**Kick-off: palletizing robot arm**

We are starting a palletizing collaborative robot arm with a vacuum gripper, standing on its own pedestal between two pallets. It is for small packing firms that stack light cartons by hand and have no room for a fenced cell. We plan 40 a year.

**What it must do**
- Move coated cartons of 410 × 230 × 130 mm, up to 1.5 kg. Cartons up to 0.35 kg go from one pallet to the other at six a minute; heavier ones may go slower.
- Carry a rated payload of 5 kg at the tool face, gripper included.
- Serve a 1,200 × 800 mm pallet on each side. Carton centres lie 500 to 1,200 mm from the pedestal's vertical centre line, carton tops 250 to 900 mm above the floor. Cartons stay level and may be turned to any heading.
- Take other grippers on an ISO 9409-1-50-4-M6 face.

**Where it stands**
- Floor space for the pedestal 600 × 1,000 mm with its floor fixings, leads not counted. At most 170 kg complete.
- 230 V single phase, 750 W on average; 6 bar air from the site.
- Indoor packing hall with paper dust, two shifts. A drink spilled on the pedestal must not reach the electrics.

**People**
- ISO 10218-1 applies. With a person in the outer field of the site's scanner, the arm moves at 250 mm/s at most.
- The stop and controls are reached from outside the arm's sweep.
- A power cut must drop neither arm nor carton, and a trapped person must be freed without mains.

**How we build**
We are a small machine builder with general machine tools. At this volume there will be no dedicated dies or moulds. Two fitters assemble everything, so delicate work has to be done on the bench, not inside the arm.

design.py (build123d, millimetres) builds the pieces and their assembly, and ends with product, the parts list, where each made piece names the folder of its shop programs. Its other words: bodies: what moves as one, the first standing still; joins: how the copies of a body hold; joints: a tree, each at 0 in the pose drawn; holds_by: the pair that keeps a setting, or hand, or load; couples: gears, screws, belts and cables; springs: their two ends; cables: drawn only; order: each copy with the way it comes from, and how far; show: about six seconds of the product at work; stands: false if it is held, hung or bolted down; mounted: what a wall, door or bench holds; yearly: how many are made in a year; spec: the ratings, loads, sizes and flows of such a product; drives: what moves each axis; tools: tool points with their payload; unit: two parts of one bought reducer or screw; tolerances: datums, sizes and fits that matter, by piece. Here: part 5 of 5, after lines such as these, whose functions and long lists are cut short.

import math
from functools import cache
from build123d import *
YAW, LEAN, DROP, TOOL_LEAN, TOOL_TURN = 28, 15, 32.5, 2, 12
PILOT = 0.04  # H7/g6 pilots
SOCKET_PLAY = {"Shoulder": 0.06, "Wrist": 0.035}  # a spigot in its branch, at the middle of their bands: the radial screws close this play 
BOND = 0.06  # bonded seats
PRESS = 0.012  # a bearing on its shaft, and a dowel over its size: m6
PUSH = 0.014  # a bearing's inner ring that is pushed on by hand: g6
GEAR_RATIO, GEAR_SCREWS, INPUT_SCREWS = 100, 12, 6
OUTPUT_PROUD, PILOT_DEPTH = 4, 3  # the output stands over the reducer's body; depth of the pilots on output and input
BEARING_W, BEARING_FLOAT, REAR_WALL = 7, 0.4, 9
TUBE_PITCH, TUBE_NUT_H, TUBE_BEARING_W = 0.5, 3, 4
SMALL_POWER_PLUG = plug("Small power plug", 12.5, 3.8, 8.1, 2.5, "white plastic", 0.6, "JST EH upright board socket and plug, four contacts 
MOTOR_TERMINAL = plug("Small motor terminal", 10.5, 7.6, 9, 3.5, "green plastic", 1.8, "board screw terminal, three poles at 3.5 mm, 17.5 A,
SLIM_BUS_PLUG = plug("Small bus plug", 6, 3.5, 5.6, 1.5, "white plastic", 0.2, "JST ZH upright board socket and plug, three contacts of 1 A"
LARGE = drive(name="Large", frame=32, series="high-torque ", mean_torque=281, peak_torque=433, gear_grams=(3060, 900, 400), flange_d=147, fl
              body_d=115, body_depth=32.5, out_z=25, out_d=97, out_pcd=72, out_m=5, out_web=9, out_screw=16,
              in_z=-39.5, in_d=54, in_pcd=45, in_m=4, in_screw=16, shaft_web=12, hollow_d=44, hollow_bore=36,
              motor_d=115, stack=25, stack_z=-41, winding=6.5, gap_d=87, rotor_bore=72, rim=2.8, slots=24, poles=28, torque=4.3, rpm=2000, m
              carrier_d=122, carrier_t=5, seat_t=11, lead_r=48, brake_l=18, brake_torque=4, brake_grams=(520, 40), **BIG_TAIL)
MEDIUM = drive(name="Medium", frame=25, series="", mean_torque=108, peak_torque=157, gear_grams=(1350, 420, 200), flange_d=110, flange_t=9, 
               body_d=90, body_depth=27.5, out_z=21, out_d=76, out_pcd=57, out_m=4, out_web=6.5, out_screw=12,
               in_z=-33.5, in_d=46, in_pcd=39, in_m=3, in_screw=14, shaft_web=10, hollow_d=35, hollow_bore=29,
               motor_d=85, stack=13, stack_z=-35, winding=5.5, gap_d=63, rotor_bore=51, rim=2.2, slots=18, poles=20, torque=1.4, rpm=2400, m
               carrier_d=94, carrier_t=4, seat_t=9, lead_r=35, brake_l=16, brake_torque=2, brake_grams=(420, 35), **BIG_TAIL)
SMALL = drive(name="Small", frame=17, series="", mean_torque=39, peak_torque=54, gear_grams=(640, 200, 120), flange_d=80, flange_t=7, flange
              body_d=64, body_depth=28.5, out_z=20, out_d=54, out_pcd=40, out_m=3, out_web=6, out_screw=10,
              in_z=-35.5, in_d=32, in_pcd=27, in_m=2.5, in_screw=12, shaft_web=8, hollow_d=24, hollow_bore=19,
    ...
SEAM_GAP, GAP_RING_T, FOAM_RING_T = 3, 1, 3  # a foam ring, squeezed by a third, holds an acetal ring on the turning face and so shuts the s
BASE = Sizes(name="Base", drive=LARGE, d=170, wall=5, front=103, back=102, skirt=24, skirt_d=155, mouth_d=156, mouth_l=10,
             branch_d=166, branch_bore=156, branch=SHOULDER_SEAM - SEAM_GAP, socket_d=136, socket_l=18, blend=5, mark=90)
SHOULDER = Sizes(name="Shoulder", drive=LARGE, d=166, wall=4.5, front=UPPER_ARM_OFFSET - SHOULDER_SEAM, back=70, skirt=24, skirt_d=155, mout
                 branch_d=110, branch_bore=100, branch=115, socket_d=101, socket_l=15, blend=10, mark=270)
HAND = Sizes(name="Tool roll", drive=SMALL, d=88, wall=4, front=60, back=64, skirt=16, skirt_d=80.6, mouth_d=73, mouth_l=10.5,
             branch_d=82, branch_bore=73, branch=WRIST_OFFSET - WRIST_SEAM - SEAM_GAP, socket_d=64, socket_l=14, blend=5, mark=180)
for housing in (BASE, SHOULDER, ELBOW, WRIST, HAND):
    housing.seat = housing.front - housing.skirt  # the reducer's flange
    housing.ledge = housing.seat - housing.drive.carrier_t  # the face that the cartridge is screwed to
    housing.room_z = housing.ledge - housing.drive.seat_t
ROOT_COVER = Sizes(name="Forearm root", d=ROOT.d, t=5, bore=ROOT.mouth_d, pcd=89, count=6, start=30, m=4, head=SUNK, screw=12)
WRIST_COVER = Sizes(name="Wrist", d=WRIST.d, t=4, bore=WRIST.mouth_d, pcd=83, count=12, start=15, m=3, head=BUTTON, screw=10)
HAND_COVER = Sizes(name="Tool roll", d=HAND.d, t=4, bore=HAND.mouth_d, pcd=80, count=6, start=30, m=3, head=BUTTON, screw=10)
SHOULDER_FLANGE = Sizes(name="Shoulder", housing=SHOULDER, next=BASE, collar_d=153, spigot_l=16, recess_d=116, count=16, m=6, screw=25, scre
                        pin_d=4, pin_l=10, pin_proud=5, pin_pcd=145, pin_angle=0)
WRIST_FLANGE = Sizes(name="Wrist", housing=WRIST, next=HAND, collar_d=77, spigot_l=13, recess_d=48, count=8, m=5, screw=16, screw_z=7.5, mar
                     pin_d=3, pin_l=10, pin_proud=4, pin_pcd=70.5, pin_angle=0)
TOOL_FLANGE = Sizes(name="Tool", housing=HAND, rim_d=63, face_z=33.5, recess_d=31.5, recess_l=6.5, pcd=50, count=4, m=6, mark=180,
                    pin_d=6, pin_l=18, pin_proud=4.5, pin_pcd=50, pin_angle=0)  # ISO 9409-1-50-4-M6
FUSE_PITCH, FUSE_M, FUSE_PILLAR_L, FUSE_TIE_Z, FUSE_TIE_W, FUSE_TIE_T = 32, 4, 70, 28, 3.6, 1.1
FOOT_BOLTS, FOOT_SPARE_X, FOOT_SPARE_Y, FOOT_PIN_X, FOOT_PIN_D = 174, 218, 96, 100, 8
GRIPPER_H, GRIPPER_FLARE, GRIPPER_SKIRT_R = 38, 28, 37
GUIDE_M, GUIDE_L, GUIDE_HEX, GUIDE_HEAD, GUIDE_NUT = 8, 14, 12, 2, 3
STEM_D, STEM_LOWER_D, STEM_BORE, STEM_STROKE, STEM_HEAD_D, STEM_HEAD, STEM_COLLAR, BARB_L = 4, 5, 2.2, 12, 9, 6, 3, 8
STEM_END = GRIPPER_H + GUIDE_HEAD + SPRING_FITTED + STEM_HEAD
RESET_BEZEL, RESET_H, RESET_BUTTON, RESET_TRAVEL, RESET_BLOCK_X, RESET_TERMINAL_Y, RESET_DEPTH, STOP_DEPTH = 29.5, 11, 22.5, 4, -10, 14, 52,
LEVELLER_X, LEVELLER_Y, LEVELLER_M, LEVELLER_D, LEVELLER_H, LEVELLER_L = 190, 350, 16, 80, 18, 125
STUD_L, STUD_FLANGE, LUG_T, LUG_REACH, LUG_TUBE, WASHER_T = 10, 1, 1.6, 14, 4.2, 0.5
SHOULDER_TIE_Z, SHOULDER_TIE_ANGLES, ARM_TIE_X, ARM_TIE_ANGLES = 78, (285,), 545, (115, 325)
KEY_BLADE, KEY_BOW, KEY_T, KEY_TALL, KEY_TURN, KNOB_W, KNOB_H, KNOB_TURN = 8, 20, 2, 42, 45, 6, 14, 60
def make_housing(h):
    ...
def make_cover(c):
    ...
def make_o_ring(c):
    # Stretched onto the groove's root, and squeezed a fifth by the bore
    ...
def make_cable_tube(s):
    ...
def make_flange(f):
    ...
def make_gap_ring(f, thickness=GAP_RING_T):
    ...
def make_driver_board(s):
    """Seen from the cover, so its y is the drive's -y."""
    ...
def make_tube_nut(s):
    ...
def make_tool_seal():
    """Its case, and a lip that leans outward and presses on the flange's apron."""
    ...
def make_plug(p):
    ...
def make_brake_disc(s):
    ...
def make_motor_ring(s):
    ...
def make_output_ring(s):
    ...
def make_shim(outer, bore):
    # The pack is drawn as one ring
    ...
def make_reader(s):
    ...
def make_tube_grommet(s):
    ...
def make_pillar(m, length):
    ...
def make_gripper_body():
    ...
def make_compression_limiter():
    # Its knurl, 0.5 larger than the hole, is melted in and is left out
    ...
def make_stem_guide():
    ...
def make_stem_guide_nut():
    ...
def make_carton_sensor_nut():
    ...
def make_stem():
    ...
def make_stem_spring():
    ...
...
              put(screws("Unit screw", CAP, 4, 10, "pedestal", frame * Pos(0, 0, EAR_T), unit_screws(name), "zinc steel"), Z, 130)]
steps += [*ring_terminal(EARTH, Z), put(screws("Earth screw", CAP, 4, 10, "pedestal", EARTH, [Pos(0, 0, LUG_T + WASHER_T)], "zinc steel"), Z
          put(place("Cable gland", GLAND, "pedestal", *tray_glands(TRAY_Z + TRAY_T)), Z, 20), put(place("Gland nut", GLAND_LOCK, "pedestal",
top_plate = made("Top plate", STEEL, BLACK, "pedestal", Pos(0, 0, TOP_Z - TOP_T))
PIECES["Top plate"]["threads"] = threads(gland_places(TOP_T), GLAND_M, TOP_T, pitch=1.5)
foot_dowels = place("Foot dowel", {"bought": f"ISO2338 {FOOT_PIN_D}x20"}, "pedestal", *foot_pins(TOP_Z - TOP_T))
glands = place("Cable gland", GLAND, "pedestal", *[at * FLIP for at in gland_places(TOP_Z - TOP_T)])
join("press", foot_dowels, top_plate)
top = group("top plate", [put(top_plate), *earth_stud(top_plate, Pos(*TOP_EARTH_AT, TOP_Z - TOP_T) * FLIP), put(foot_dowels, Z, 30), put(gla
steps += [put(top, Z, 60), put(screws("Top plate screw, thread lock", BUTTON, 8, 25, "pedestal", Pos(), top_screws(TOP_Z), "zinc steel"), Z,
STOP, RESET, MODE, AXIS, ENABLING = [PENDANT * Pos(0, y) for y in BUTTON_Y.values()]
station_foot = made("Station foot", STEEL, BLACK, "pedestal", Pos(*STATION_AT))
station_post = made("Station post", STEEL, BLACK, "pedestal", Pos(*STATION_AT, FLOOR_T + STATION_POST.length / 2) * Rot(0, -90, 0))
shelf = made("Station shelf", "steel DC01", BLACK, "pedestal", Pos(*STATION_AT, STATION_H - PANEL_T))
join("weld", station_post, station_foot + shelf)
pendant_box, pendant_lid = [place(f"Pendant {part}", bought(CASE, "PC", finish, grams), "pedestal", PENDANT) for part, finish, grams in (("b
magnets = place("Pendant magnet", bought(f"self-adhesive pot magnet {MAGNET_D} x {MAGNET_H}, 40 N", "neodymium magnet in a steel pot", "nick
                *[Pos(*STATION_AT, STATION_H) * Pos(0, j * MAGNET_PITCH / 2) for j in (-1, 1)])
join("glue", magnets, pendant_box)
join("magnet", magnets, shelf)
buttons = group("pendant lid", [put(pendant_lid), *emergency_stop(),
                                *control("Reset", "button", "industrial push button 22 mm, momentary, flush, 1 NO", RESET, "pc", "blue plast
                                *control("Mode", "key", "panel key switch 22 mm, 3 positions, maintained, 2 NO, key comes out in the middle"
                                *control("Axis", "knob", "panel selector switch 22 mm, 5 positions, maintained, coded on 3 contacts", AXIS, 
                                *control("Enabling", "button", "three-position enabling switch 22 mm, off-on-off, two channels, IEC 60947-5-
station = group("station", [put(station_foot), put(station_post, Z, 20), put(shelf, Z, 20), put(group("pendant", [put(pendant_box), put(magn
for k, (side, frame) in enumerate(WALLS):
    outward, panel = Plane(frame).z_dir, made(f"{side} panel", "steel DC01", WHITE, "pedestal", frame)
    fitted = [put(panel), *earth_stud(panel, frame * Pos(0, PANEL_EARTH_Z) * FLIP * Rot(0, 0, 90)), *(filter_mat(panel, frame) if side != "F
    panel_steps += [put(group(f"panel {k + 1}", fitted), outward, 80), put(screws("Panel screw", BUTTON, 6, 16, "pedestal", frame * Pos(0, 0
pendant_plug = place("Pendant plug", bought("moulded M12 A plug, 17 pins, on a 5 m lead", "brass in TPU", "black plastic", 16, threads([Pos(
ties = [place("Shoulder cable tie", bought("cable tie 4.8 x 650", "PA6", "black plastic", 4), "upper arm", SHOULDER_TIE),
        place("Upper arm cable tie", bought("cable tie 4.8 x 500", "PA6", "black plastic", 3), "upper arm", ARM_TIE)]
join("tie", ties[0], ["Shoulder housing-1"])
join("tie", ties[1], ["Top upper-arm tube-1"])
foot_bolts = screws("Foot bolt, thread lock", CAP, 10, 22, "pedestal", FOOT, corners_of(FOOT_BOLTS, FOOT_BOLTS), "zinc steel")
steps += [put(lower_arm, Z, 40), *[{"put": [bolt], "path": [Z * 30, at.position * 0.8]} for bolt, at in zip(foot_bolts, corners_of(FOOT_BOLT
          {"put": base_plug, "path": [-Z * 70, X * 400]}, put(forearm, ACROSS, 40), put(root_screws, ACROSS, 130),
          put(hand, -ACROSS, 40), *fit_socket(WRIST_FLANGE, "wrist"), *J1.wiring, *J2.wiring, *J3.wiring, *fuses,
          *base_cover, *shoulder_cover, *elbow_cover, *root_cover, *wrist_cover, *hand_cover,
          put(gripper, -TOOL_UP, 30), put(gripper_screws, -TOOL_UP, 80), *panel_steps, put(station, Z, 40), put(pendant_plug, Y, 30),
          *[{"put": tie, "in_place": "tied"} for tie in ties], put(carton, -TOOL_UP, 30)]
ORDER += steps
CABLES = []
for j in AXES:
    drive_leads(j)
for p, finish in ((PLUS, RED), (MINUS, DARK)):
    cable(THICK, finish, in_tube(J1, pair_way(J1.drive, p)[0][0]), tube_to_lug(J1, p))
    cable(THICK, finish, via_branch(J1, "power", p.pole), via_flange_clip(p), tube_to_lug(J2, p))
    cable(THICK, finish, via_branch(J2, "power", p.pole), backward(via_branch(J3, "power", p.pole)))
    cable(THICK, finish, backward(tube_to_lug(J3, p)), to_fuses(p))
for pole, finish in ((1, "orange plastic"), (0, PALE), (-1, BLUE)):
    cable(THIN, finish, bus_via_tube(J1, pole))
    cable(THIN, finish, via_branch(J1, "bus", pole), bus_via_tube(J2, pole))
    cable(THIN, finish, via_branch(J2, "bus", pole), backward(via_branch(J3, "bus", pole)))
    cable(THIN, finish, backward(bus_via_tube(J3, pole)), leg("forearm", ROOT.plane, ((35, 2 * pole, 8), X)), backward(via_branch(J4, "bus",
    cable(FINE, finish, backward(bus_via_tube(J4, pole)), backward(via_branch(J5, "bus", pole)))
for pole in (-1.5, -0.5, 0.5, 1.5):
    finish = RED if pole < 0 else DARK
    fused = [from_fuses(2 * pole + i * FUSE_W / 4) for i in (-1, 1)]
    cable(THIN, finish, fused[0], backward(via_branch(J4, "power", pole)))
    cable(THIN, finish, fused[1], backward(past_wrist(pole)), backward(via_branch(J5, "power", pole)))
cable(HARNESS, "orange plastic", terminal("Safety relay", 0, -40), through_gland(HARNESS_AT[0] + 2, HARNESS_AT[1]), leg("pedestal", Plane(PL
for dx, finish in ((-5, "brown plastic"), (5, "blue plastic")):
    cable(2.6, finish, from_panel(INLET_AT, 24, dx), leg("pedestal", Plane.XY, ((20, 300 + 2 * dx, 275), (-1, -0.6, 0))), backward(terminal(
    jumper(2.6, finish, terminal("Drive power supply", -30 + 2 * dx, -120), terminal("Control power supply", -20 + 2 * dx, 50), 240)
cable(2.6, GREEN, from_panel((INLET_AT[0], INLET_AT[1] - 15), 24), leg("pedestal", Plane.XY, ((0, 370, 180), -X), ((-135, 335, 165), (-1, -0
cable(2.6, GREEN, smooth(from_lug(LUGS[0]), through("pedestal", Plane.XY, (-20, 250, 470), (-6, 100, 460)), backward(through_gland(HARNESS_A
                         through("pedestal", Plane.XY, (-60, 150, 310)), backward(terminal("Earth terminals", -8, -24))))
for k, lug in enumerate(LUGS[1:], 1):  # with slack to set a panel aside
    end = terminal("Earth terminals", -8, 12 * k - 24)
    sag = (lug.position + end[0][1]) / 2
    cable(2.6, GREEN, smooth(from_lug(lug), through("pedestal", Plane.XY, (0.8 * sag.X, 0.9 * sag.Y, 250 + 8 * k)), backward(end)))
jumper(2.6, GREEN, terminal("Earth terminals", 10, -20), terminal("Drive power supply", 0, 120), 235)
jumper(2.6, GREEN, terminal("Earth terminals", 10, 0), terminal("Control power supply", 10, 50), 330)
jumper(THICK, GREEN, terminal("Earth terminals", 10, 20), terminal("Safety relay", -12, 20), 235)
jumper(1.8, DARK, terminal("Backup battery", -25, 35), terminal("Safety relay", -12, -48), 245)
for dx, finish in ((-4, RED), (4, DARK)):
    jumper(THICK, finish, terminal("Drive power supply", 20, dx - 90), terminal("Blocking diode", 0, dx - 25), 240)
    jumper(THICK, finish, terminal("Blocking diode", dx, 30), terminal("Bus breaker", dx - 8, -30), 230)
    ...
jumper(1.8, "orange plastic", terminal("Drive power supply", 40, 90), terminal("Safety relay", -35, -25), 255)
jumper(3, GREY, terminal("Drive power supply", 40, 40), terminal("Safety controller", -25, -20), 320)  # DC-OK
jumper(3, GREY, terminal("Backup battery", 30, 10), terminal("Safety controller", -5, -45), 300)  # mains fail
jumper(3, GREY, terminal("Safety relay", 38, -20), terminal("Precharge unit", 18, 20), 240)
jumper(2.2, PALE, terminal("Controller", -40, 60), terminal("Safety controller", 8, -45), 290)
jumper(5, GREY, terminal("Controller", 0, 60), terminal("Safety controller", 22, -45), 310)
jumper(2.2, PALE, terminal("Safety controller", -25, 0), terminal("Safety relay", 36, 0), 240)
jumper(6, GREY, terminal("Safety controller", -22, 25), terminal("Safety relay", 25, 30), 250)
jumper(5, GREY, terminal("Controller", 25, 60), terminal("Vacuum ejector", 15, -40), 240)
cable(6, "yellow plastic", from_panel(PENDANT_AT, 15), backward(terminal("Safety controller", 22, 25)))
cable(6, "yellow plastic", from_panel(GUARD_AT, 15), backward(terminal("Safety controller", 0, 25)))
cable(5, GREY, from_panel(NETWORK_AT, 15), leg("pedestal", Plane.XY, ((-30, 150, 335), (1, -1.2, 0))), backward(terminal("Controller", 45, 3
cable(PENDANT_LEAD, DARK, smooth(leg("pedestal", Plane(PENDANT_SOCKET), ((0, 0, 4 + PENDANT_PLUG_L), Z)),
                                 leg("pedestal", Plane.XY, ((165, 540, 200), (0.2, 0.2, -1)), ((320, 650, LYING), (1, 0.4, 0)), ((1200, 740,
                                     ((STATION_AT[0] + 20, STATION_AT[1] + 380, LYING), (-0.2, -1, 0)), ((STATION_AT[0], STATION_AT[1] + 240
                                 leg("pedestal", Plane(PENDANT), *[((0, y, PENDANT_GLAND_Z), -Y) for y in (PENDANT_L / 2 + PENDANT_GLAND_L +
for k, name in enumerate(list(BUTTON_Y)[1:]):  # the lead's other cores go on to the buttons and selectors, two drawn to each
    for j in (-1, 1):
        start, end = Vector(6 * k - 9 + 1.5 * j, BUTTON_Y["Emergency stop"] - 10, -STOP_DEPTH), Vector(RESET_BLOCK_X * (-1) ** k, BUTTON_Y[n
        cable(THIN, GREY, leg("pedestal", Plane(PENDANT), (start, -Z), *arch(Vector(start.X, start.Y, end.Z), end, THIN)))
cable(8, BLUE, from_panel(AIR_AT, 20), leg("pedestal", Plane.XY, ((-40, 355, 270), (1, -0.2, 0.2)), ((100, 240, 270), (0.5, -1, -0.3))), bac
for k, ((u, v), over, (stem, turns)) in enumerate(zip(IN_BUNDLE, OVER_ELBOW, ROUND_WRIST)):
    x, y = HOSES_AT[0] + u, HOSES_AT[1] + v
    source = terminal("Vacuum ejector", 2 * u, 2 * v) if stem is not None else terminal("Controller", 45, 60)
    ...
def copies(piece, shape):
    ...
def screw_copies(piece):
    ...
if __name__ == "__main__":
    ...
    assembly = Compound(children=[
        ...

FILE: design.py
        *copies("Small brake disc", make_brake_disc(SMALL)),  # Small brake disc
        *screw_copies("Small brake screw, thread lock"),  # Small brake screw, thread lock
        *copies("Small motor shim", make_shim(SMALL.motor_shim_d, SMALL.ring_seat)),  # Small motor shim
        *copies("Small output shim", make_shim(SMALL.output_shim_d, SMALL.tube_d)),  # Small output shim
        *copies("Small motor encoder ring", make_motor_ring(SMALL)),  # Small motor encoder ring
        *copies("Small output encoder ring", make_output_ring(SMALL)),  # Small output encoder ring
        *copies("Small encoder nut, thread lock", make_tube_nut(SMALL)),  # Small encoder nut, thread lock
        *copies("Small encoder reader", make_reader(SMALL)),  # Small encoder reader
        *copies("Small tube grommet", make_tube_grommet(SMALL)),  # Small tube grommet
        *copies("Small driver board", make_driver_board(SMALL)),  # Small driver board
        *copies("Small power plug", make_plug(SMALL_POWER_PLUG)),  # Small power plug
        *copies("Small motor terminal", make_plug(MOTOR_TERMINAL)),  # Small motor terminal
        *copies("Small bus plug", make_plug(SLIM_BUS_PLUG)),  # Small bus plug
        *screw_copies("Small reducer screw, thread lock"),  # Small reducer screw, thread lock
        *copies("Wrist output flange", make_flange(WRIST_FLANGE)),  # Wrist output flange
        *copies("Small cable tube", make_cable_tube(SMALL)),  # Small cable tube
        *screw_copies("Small output screw, thread lock"),  # Small output screw, thread lock
        *copies("Wrist gap ring", make_gap_ring(WRIST_FLANGE)),  # Wrist gap ring
        *copies("Wrist foam ring", make_gap_ring(WRIST_FLANGE, FOAM_RING_T)),  # Wrist foam ring
        *copies("Wrist dowel", make_dowel(WRIST_FLANGE.pin_d, WRIST_FLANGE.pin_l)),  # Wrist dowel
        *screw_copies("Forearm root screw, thread lock"),  # Forearm root screw, thread lock
        *copies("Forearm root cover", make_cover(ROOT_COVER)),  # Forearm root cover
        *copies("Forearm root cover O-ring", make_o_ring(ROOT_COVER)),  # Forearm root cover O-ring
        *copies("Fuse pillar", make_pillar(FUSE_M, FUSE_PILLAR_L)),  # Fuse pillar
        *copies("Fuse cable tie", make_fuse_tie()),  # Fuse cable tie
        *copies("Wrist fuse", make_wrist_fuse()),  # Wrist fuse
        *screw_copies("Fuse screw, thread lock"),  # Fuse screw, thread lock
        *screw_copies("Forearm root cover screw, thread lock"),  # Forearm root cover screw, thread lock
        *copies("Wrist cover", make_cover(WRIST_COVER)),  # Wrist cover
        *copies("Wrist cover O-ring", make_o_ring(WRIST_COVER)),  # Wrist cover O-ring
        *screw_copies("Wrist cover screw, thread lock"),  # Wrist cover screw, thread lock
        *copies("Tool dowel", make_dowel(TOOL_FLANGE.pin_d, TOOL_FLANGE.pin_l)),  # Tool dowel
        *copies("Tool roll seal", make_tool_seal()),  # Tool roll seal
        *copies("Tool roll housing", make_housing(HAND)),  # Tool roll housing
        *copies("Tool flange", make_flange(TOOL_FLANGE)),  # Tool flange
        *copies("Tool roll cover", make_cover(HAND_COVER)),  # Tool roll cover
        *copies("Tool roll cover O-ring", make_o_ring(HAND_COVER)),  # Tool roll cover O-ring
        *screw_copies("Tool roll cover screw, thread lock"),  # Tool roll cover screw, thread lock
        *copies("Gripper body", make_gripper_body()),  # Gripper body
        *copies("Compression limiter", make_compression_limiter()),  # Compression limiter
        *copies("Stem guide", make_stem_guide()),  # Stem guide
        *copies("Cup stem", make_stem()),  # Cup stem
        *copies("Stem spring", make_stem_spring()),  # Stem spring
        *copies("Suction cup fitting", make_cup_fitting()),  # Suction cup fitting
        *copies("Suction cup", make_suction_cup()),  # Suction cup
        *copies("Stem guide nut", make_stem_guide_nut()),  # Stem guide nut
        *copies("Carton sensor", make_carton_sensor()),  # Carton sensor
        *copies("Carton sensor nut", make_carton_sensor_nut()),  # Carton sensor nut
        *screw_copies("Gripper screw, thread lock"),  # Gripper screw, thread lock
        *copies("Carton", make_carton()),  # Carton
        *copies("Floor plate", make_floor_plate()),  # Floor plate
        *copies("Post", make_rail(POST)),  # Post
        *copies("End rail", make_rail(END_RAIL)),  # End rail
        *copies("Side rail", make_rail(SIDE_RAIL)),  # Side rail
        *copies("Cross rail", make_rail(CROSS_RAIL)),  # Cross rail
        *copies("Drip tray", make_drip_tray()),  # Drip tray
        *copies("Rivet nut M8", make_rivet_nut(8)),  # Rivet nut M8
        *copies("Rivet nut M6", make_rivet_nut(6)),  # Rivet nut M6
        *copies("Levelling foot", make_levelling_foot()),  # Levelling foot
        *copies("Levelling nut", make_nut(LEVELLER_M)),  # Levelling nut
        *copies("Drive power supply", make_unit("Drive power supply")),  # Drive power supply
        *screw_copies("Unit screw"),  # Unit screw
        *copies("Control power supply", make_unit("Control power supply")),  # Control power supply
        *copies("Controller", make_unit("Controller")),  # Controller
        *copies("Bus breaker", make_unit("Bus breaker")),  # Bus breaker
        *copies("Blocking diode", make_unit("Blocking diode")),  # Blocking diode
        *copies("Precharge unit", make_unit("Precharge unit")),  # Precharge unit
        *copies("Safety relay", make_unit("Safety relay")),  # Safety relay
        *copies("Safety controller", make_unit("Safety controller")),  # Safety controller
        *copies("Backup battery", make_unit("Backup battery")),  # Backup battery
        *copies("Braking clamp", make_unit("Braking clamp")),  # Braking clamp
        *copies("Earth terminals", make_unit("Earth terminals")),  # Earth terminals
        *copies("Vacuum ejector", make_unit("Vacuum ejector")),  # Vacuum ejector
        *copies("Ring terminal", make_ring_terminal(4, LUG_TUBE)),  # Ring terminal
        *copies("Toothed washer", make_toothed_washer()),  # Toothed washer
        *screw_copies("Earth screw"),  # Earth screw
        *copies("Top plate", make_top_plate()),  # Top plate
        *copies("Foot dowel", make_dowel(FOOT_PIN_D, 20)),  # Foot dowel
        *copies("Cable gland", make_cable_gland()),  # Cable gland
        *copies("Gland nut", make_gland_nut()),  # Gland nut
        *copies("Earth stud", make_earth_stud()),  # Earth stud
        *copies("Earth nut", make_nut(4)),  # Earth nut
        *screw_copies("Top plate screw, thread lock"),  # Top plate screw, thread lock
        *copies("Front panel", make_panel("Front")),  # Front panel
        *screw_copies("Panel screw"),  # Panel screw
        *copies("Side panel", make_panel("Side")),  # Side panel
        *copies("Rear panel", make_panel("Rear")),  # Rear panel
        *copies("Filter mat", make_filter_mat()),  # Filter mat
        *copies("Station foot", make_station_foot()),  # Station foot
        *copies("Station post", make_rail(STATION_POST)),  # Station post
        *copies("Station shelf", make_station_shelf()),  # Station shelf
        *copies("Pendant box", make_pendant_box()),  # Pendant box
        *copies("Pendant lid", make_pendant_lid()),  # Pendant lid
        *copies("Pendant magnet", make_pendant_magnet()),  # Pendant magnet
        *copies("Emergency stop body", make_stop_body()),  # Emergency stop body
        *copies("Emergency stop head", make_stop_head()),  # Emergency stop head
        *copies("Emergency stop nut", make_stop_nut()),  # Emergency stop nut
        *copies("Emergency stop contacts", make_stop_contacts()),  # Emergency stop contacts
        *copies("Reset barrel", make_reset_barrel()),  # Reset barrel
        *copies("Reset button", make_reset_button()),  # Reset button
        *copies("Reset nut", make_reset_nut()),  # Reset nut
        *copies("Reset contacts", make_contacts(1)),  # Reset contacts
        *copies("Mode barrel", make_reset_barrel()),  # Mode barrel
        *copies("Mode key", make_mode_key()),  # Mode key
        *copies("Mode nut", make_reset_nut()),  # Mode nut
        *copies("Mode contacts", make_contacts(2)),  # Mode contacts
        *copies("Axis barrel", make_reset_barrel()),  # Axis barrel
        *copies("Axis knob", make_axis_knob()),  # Axis knob
        *copies("Axis nut", make_reset_nut()),  # Axis nut
        *copies("Axis contacts", make_contacts(2)),  # Axis contacts
        *copies("Enabling barrel", make_reset_barrel()),  # Enabling barrel
        *copies("Enabling button", make_reset_button()),  # Enabling button
        *copies("Enabling nut", make_reset_nut()),  # Enabling nut
        *copies("Enabling contacts", make_contacts(2)),  # Enabling contacts
        *copies("Pendant plug", make_pendant_plug()),  # Pendant plug
        *copies("Pendant socket", make_network_socket()),  # Pendant socket
        *copies("Pendant socket nut", make_network_socket_nut()),  # Pendant socket nut
        *copies("Guard socket", make_network_socket()),  # Guard socket
        *copies("Guard socket nut", make_network_socket_nut()),  # Guard socket nut
        *copies("Network socket", make_network_socket()),  # Network socket
        *copies("Network socket nut", make_network_socket_nut()),  # Network socket nut
        *copies("Air inlet", make_air_inlet()),  # Air inlet
        *copies("Air inlet nut", make_air_inlet_nut()),  # Air inlet nut
        *copies("Mains inlet", make_mains_inlet()),  # Mains inlet
        *screw_copies("Inlet screw"),  # Inlet screw
        *copies("Inlet nut", make_nut(3)),  # Inlet nut
        *copies("Shoulder cable tie", make_cable_tie(SHOULDER.d, SHOULDER_TIE_ANGLES, head_angle=150, tail=32)),  # Shoulder cable tie
        *copies("Upper arm cable tie", make_cable_tie(SHOULDER.branch_d, ARM_TIE_ANGLES, head_angle=5, tail=8)),  # Upper arm cable tie
        *screw_copies("Foot bolt, thread lock"),  # Foot bolt, thread lock
        *screw_copies("Shoulder radial screw, thread lock"),  # Shoulder radial screw, thread lock
        *screw_copies("Wrist radial screw, thread lock"),  # Wrist radial screw, thread lock
    ])


def hinge(j):
    on = j.turns if j.moves == j.holds else j.holds
    return {"name": j.name, "type": "hinge", "on": on, "moves": j.moves, "at": j.plane.origin, "axis": {J1: Z, J5: TOOL_UP}.get(j, ACROSS), "range": j.span}


def reach(shoulder, elbow):
    """A move of shoulder and elbow with the tool plumb."""
    return {"shoulder": shoulder, "elbow": elbow, "wrist pitch": -shoulder - elbow - TOOL_LEAN}


def close_fits(s):
    """The seats of a drive's bearings, and the pilots of its reducer."""
    seat, tube_seat, pilot = s.floor_z - BEARING_W / 2, s.in_z - TUBE_BEARING_W / 2, s.in_z + PILOT_DEPTH / 2
    return {f"{s.name} rotor shaft": [{"at": [(s.tail_d + PRESS) / 2, 0, seat], "size": "js6"}, {"at": [(s.tube_bearing_d - PRESS) / 2, 0, tube_seat], "size": "JS7"}, {"at": [(s.in_d + PILOT) / 2, 0, pilot], "size": "JS7"}],
            f"{s.name} cable tube": [{"at": [(s.journal_d - PUSH) / 2, 0, tube_seat], "size": "js6"}],
            f"{s.name} motor carrier": [{"at": [s.bearing_d / 2 + 0.015, 0, seat], "size": "H7"}, {"at": [(s.body_d + (BOND if s is LARGE else PILOT)) / 2, 0, -10], "size": "JS7"}]}


def spigot_fit(f):
    return {"at": [(f.next.socket_d - SOCKET_PLAY[f.name]) / 2, 0, f.housing.skirt + SEAM_GAP + 3], "size": "js6"}


def socket_fit(h):
    return {"at": [h.branch - 3, 0, h.socket_d / 2], "size": "JS7"}


# At the shoulder, spigot and dowel go in together: the jigs for the dowel's holes register on spigot and socket
SHOULDER_PIN_R, DOWEL_ZONE = SHOULDER_FLANGE.pin_pcd / 2, 0.035
CLOSE_FITS = {**{name: features for s in (LARGE, MEDIUM, SMALL) for name, features in close_fits(s).items()},
              "Shoulder output flange": [{"at": [SHOULDER_PIN_R, 0, SHOULDER.skirt], "position": DOWEL_ZONE}, {**spigot_fit(SHOULDER_FLANGE), "position": DOWEL_ZONE}],
              "Base housing": [{"at": [BASE.branch - 3, 0, -SHOULDER_PIN_R], "position": DOWEL_ZONE}, {**socket_fit(BASE), "position": DOWEL_ZONE}],
              "Wrist output flange": [spigot_fit(WRIST_FLANGE)],
              "Tool roll housing": [socket_fit(HAND)]}

product = {
    "name": "Palletizing collaborative robot arm with vacuum gripper",
    "yearly": 40,
    "pieces": PIECES,
    "bodies": BODIES,
    "joins": JOINS,
    "joints": [*[hinge(j) for j in AXES],
               *[{"name": j.name + " rotor", "type": "hinge", "on": j.holds, "moves": j.name + " rotor", "at": j.plane.origin, "axis": hinge(j)["axis"]} for j in AXES],
               *[{"name": f"stem {k + 1}", "type": "slide", "on": "tool", "moves": f"stem {k + 1}", "at": at.position, "axis": TOOL_UP, "range": [0, STEM_STROKE]} for k, at in enumerate(STEMS)],
               {"name": "stop button", "type": "slide", "on": "pedestal", "moves": "stop button", "at": STOP.position, "axis": -Z, "range": [0, 5], "holds_by": ["Emergency stop head-1", "Emergency stop body-1"]},
               *[{"name": name, "type": "slide", "on": "pedestal", "moves": name, "at": at.position, "axis": -Z, "range": [0, RESET_TRAVEL]} for name, at in (("reset button", RESET), ("enabling button", ENABLING))],
               *[{"name": f"{name.lower()} {part}", "type": "hinge", "on": "pedestal", "moves": f"{name.lower()} {part}", "at": at.position, "axis": Z, "range": [-turn, turn], "holds_by": [f"{name} {part}-1", f"{name} barrel-1"]}
                 for name, part, at, turn in (("Mode", "key", MODE, KEY_TURN), ("Axis", "knob", AXIS, KNOB_TURN))]],
    "springs": [{"copy": f"Stem spring-{k + 1}", "from": ["tool", (at * Pos(0, 0, GRIPPER_H + GUIDE_HEAD)).position], "to": [f"stem {k + 1}", (at * Pos(0, 0, STEM_END - STEM_HEAD)).position]} for k, at in enumerate(STEMS)],
    "couples": [{"follows": j.name + " rotor", "drive": j.name, "ratio": GEAR_RATIO if j.moves == j.holds else -GEAR_RATIO, "between": j.gear_input + j.gear_output, "unit": True} for j in AXES],
    "drives": [{"joint": j.name, "by": j.stator + j.rotor, "rated": j.rated, "peak": j.peak, "speed": j.speed, "brake": True} for j in AXES],
    "tools": [{"on": "Tool flange-1", "at": TOOL.position, "payload_kg": 5}],

    "cables": CABLES,
    "order": ORDER,
    "tolerances": {name: {"features": features} for name, features in CLOSE_FITS.items()},
    "show": [{"move": {"base": -35, **reach(24, 8), "tool roll": 10}, "seconds": 1.1},  # down to the left pallet
             {"move": reach(-5, -10), "seconds": 0.9},  # lift
             {"move": {"base": 105, "tool roll": -170}, "seconds": 1.7},  # swing over, and turn the carton
             {"move": reach(32, -4), "seconds": 0.9},  # set it down on the right one
             {"move": reach(0, -10), "seconds": 0.8},
             {"move": {"base": 0, "shoulder": 0, "elbow": 0, "wrist pitch": 0, "tool roll": 0}, "seconds": 1.4}],
    "stands": False,
    "mounted": feet + station_foot,  # anchored to the floor through their lugs and holes; the anchors belong to the site
    "spec": {"grams": 148000, "volts": 230, "watts": 750,
             "flows": [{"of": "air", "bar": 0.8, "in": (at * Pos(0, 0, CUP_LIP - 2)).position, "out": (at * Pos(0, 0, GRIPPER_H - GUIDE_L - BARB_L)).position, "bore": 2} for at in STEMS]},
}
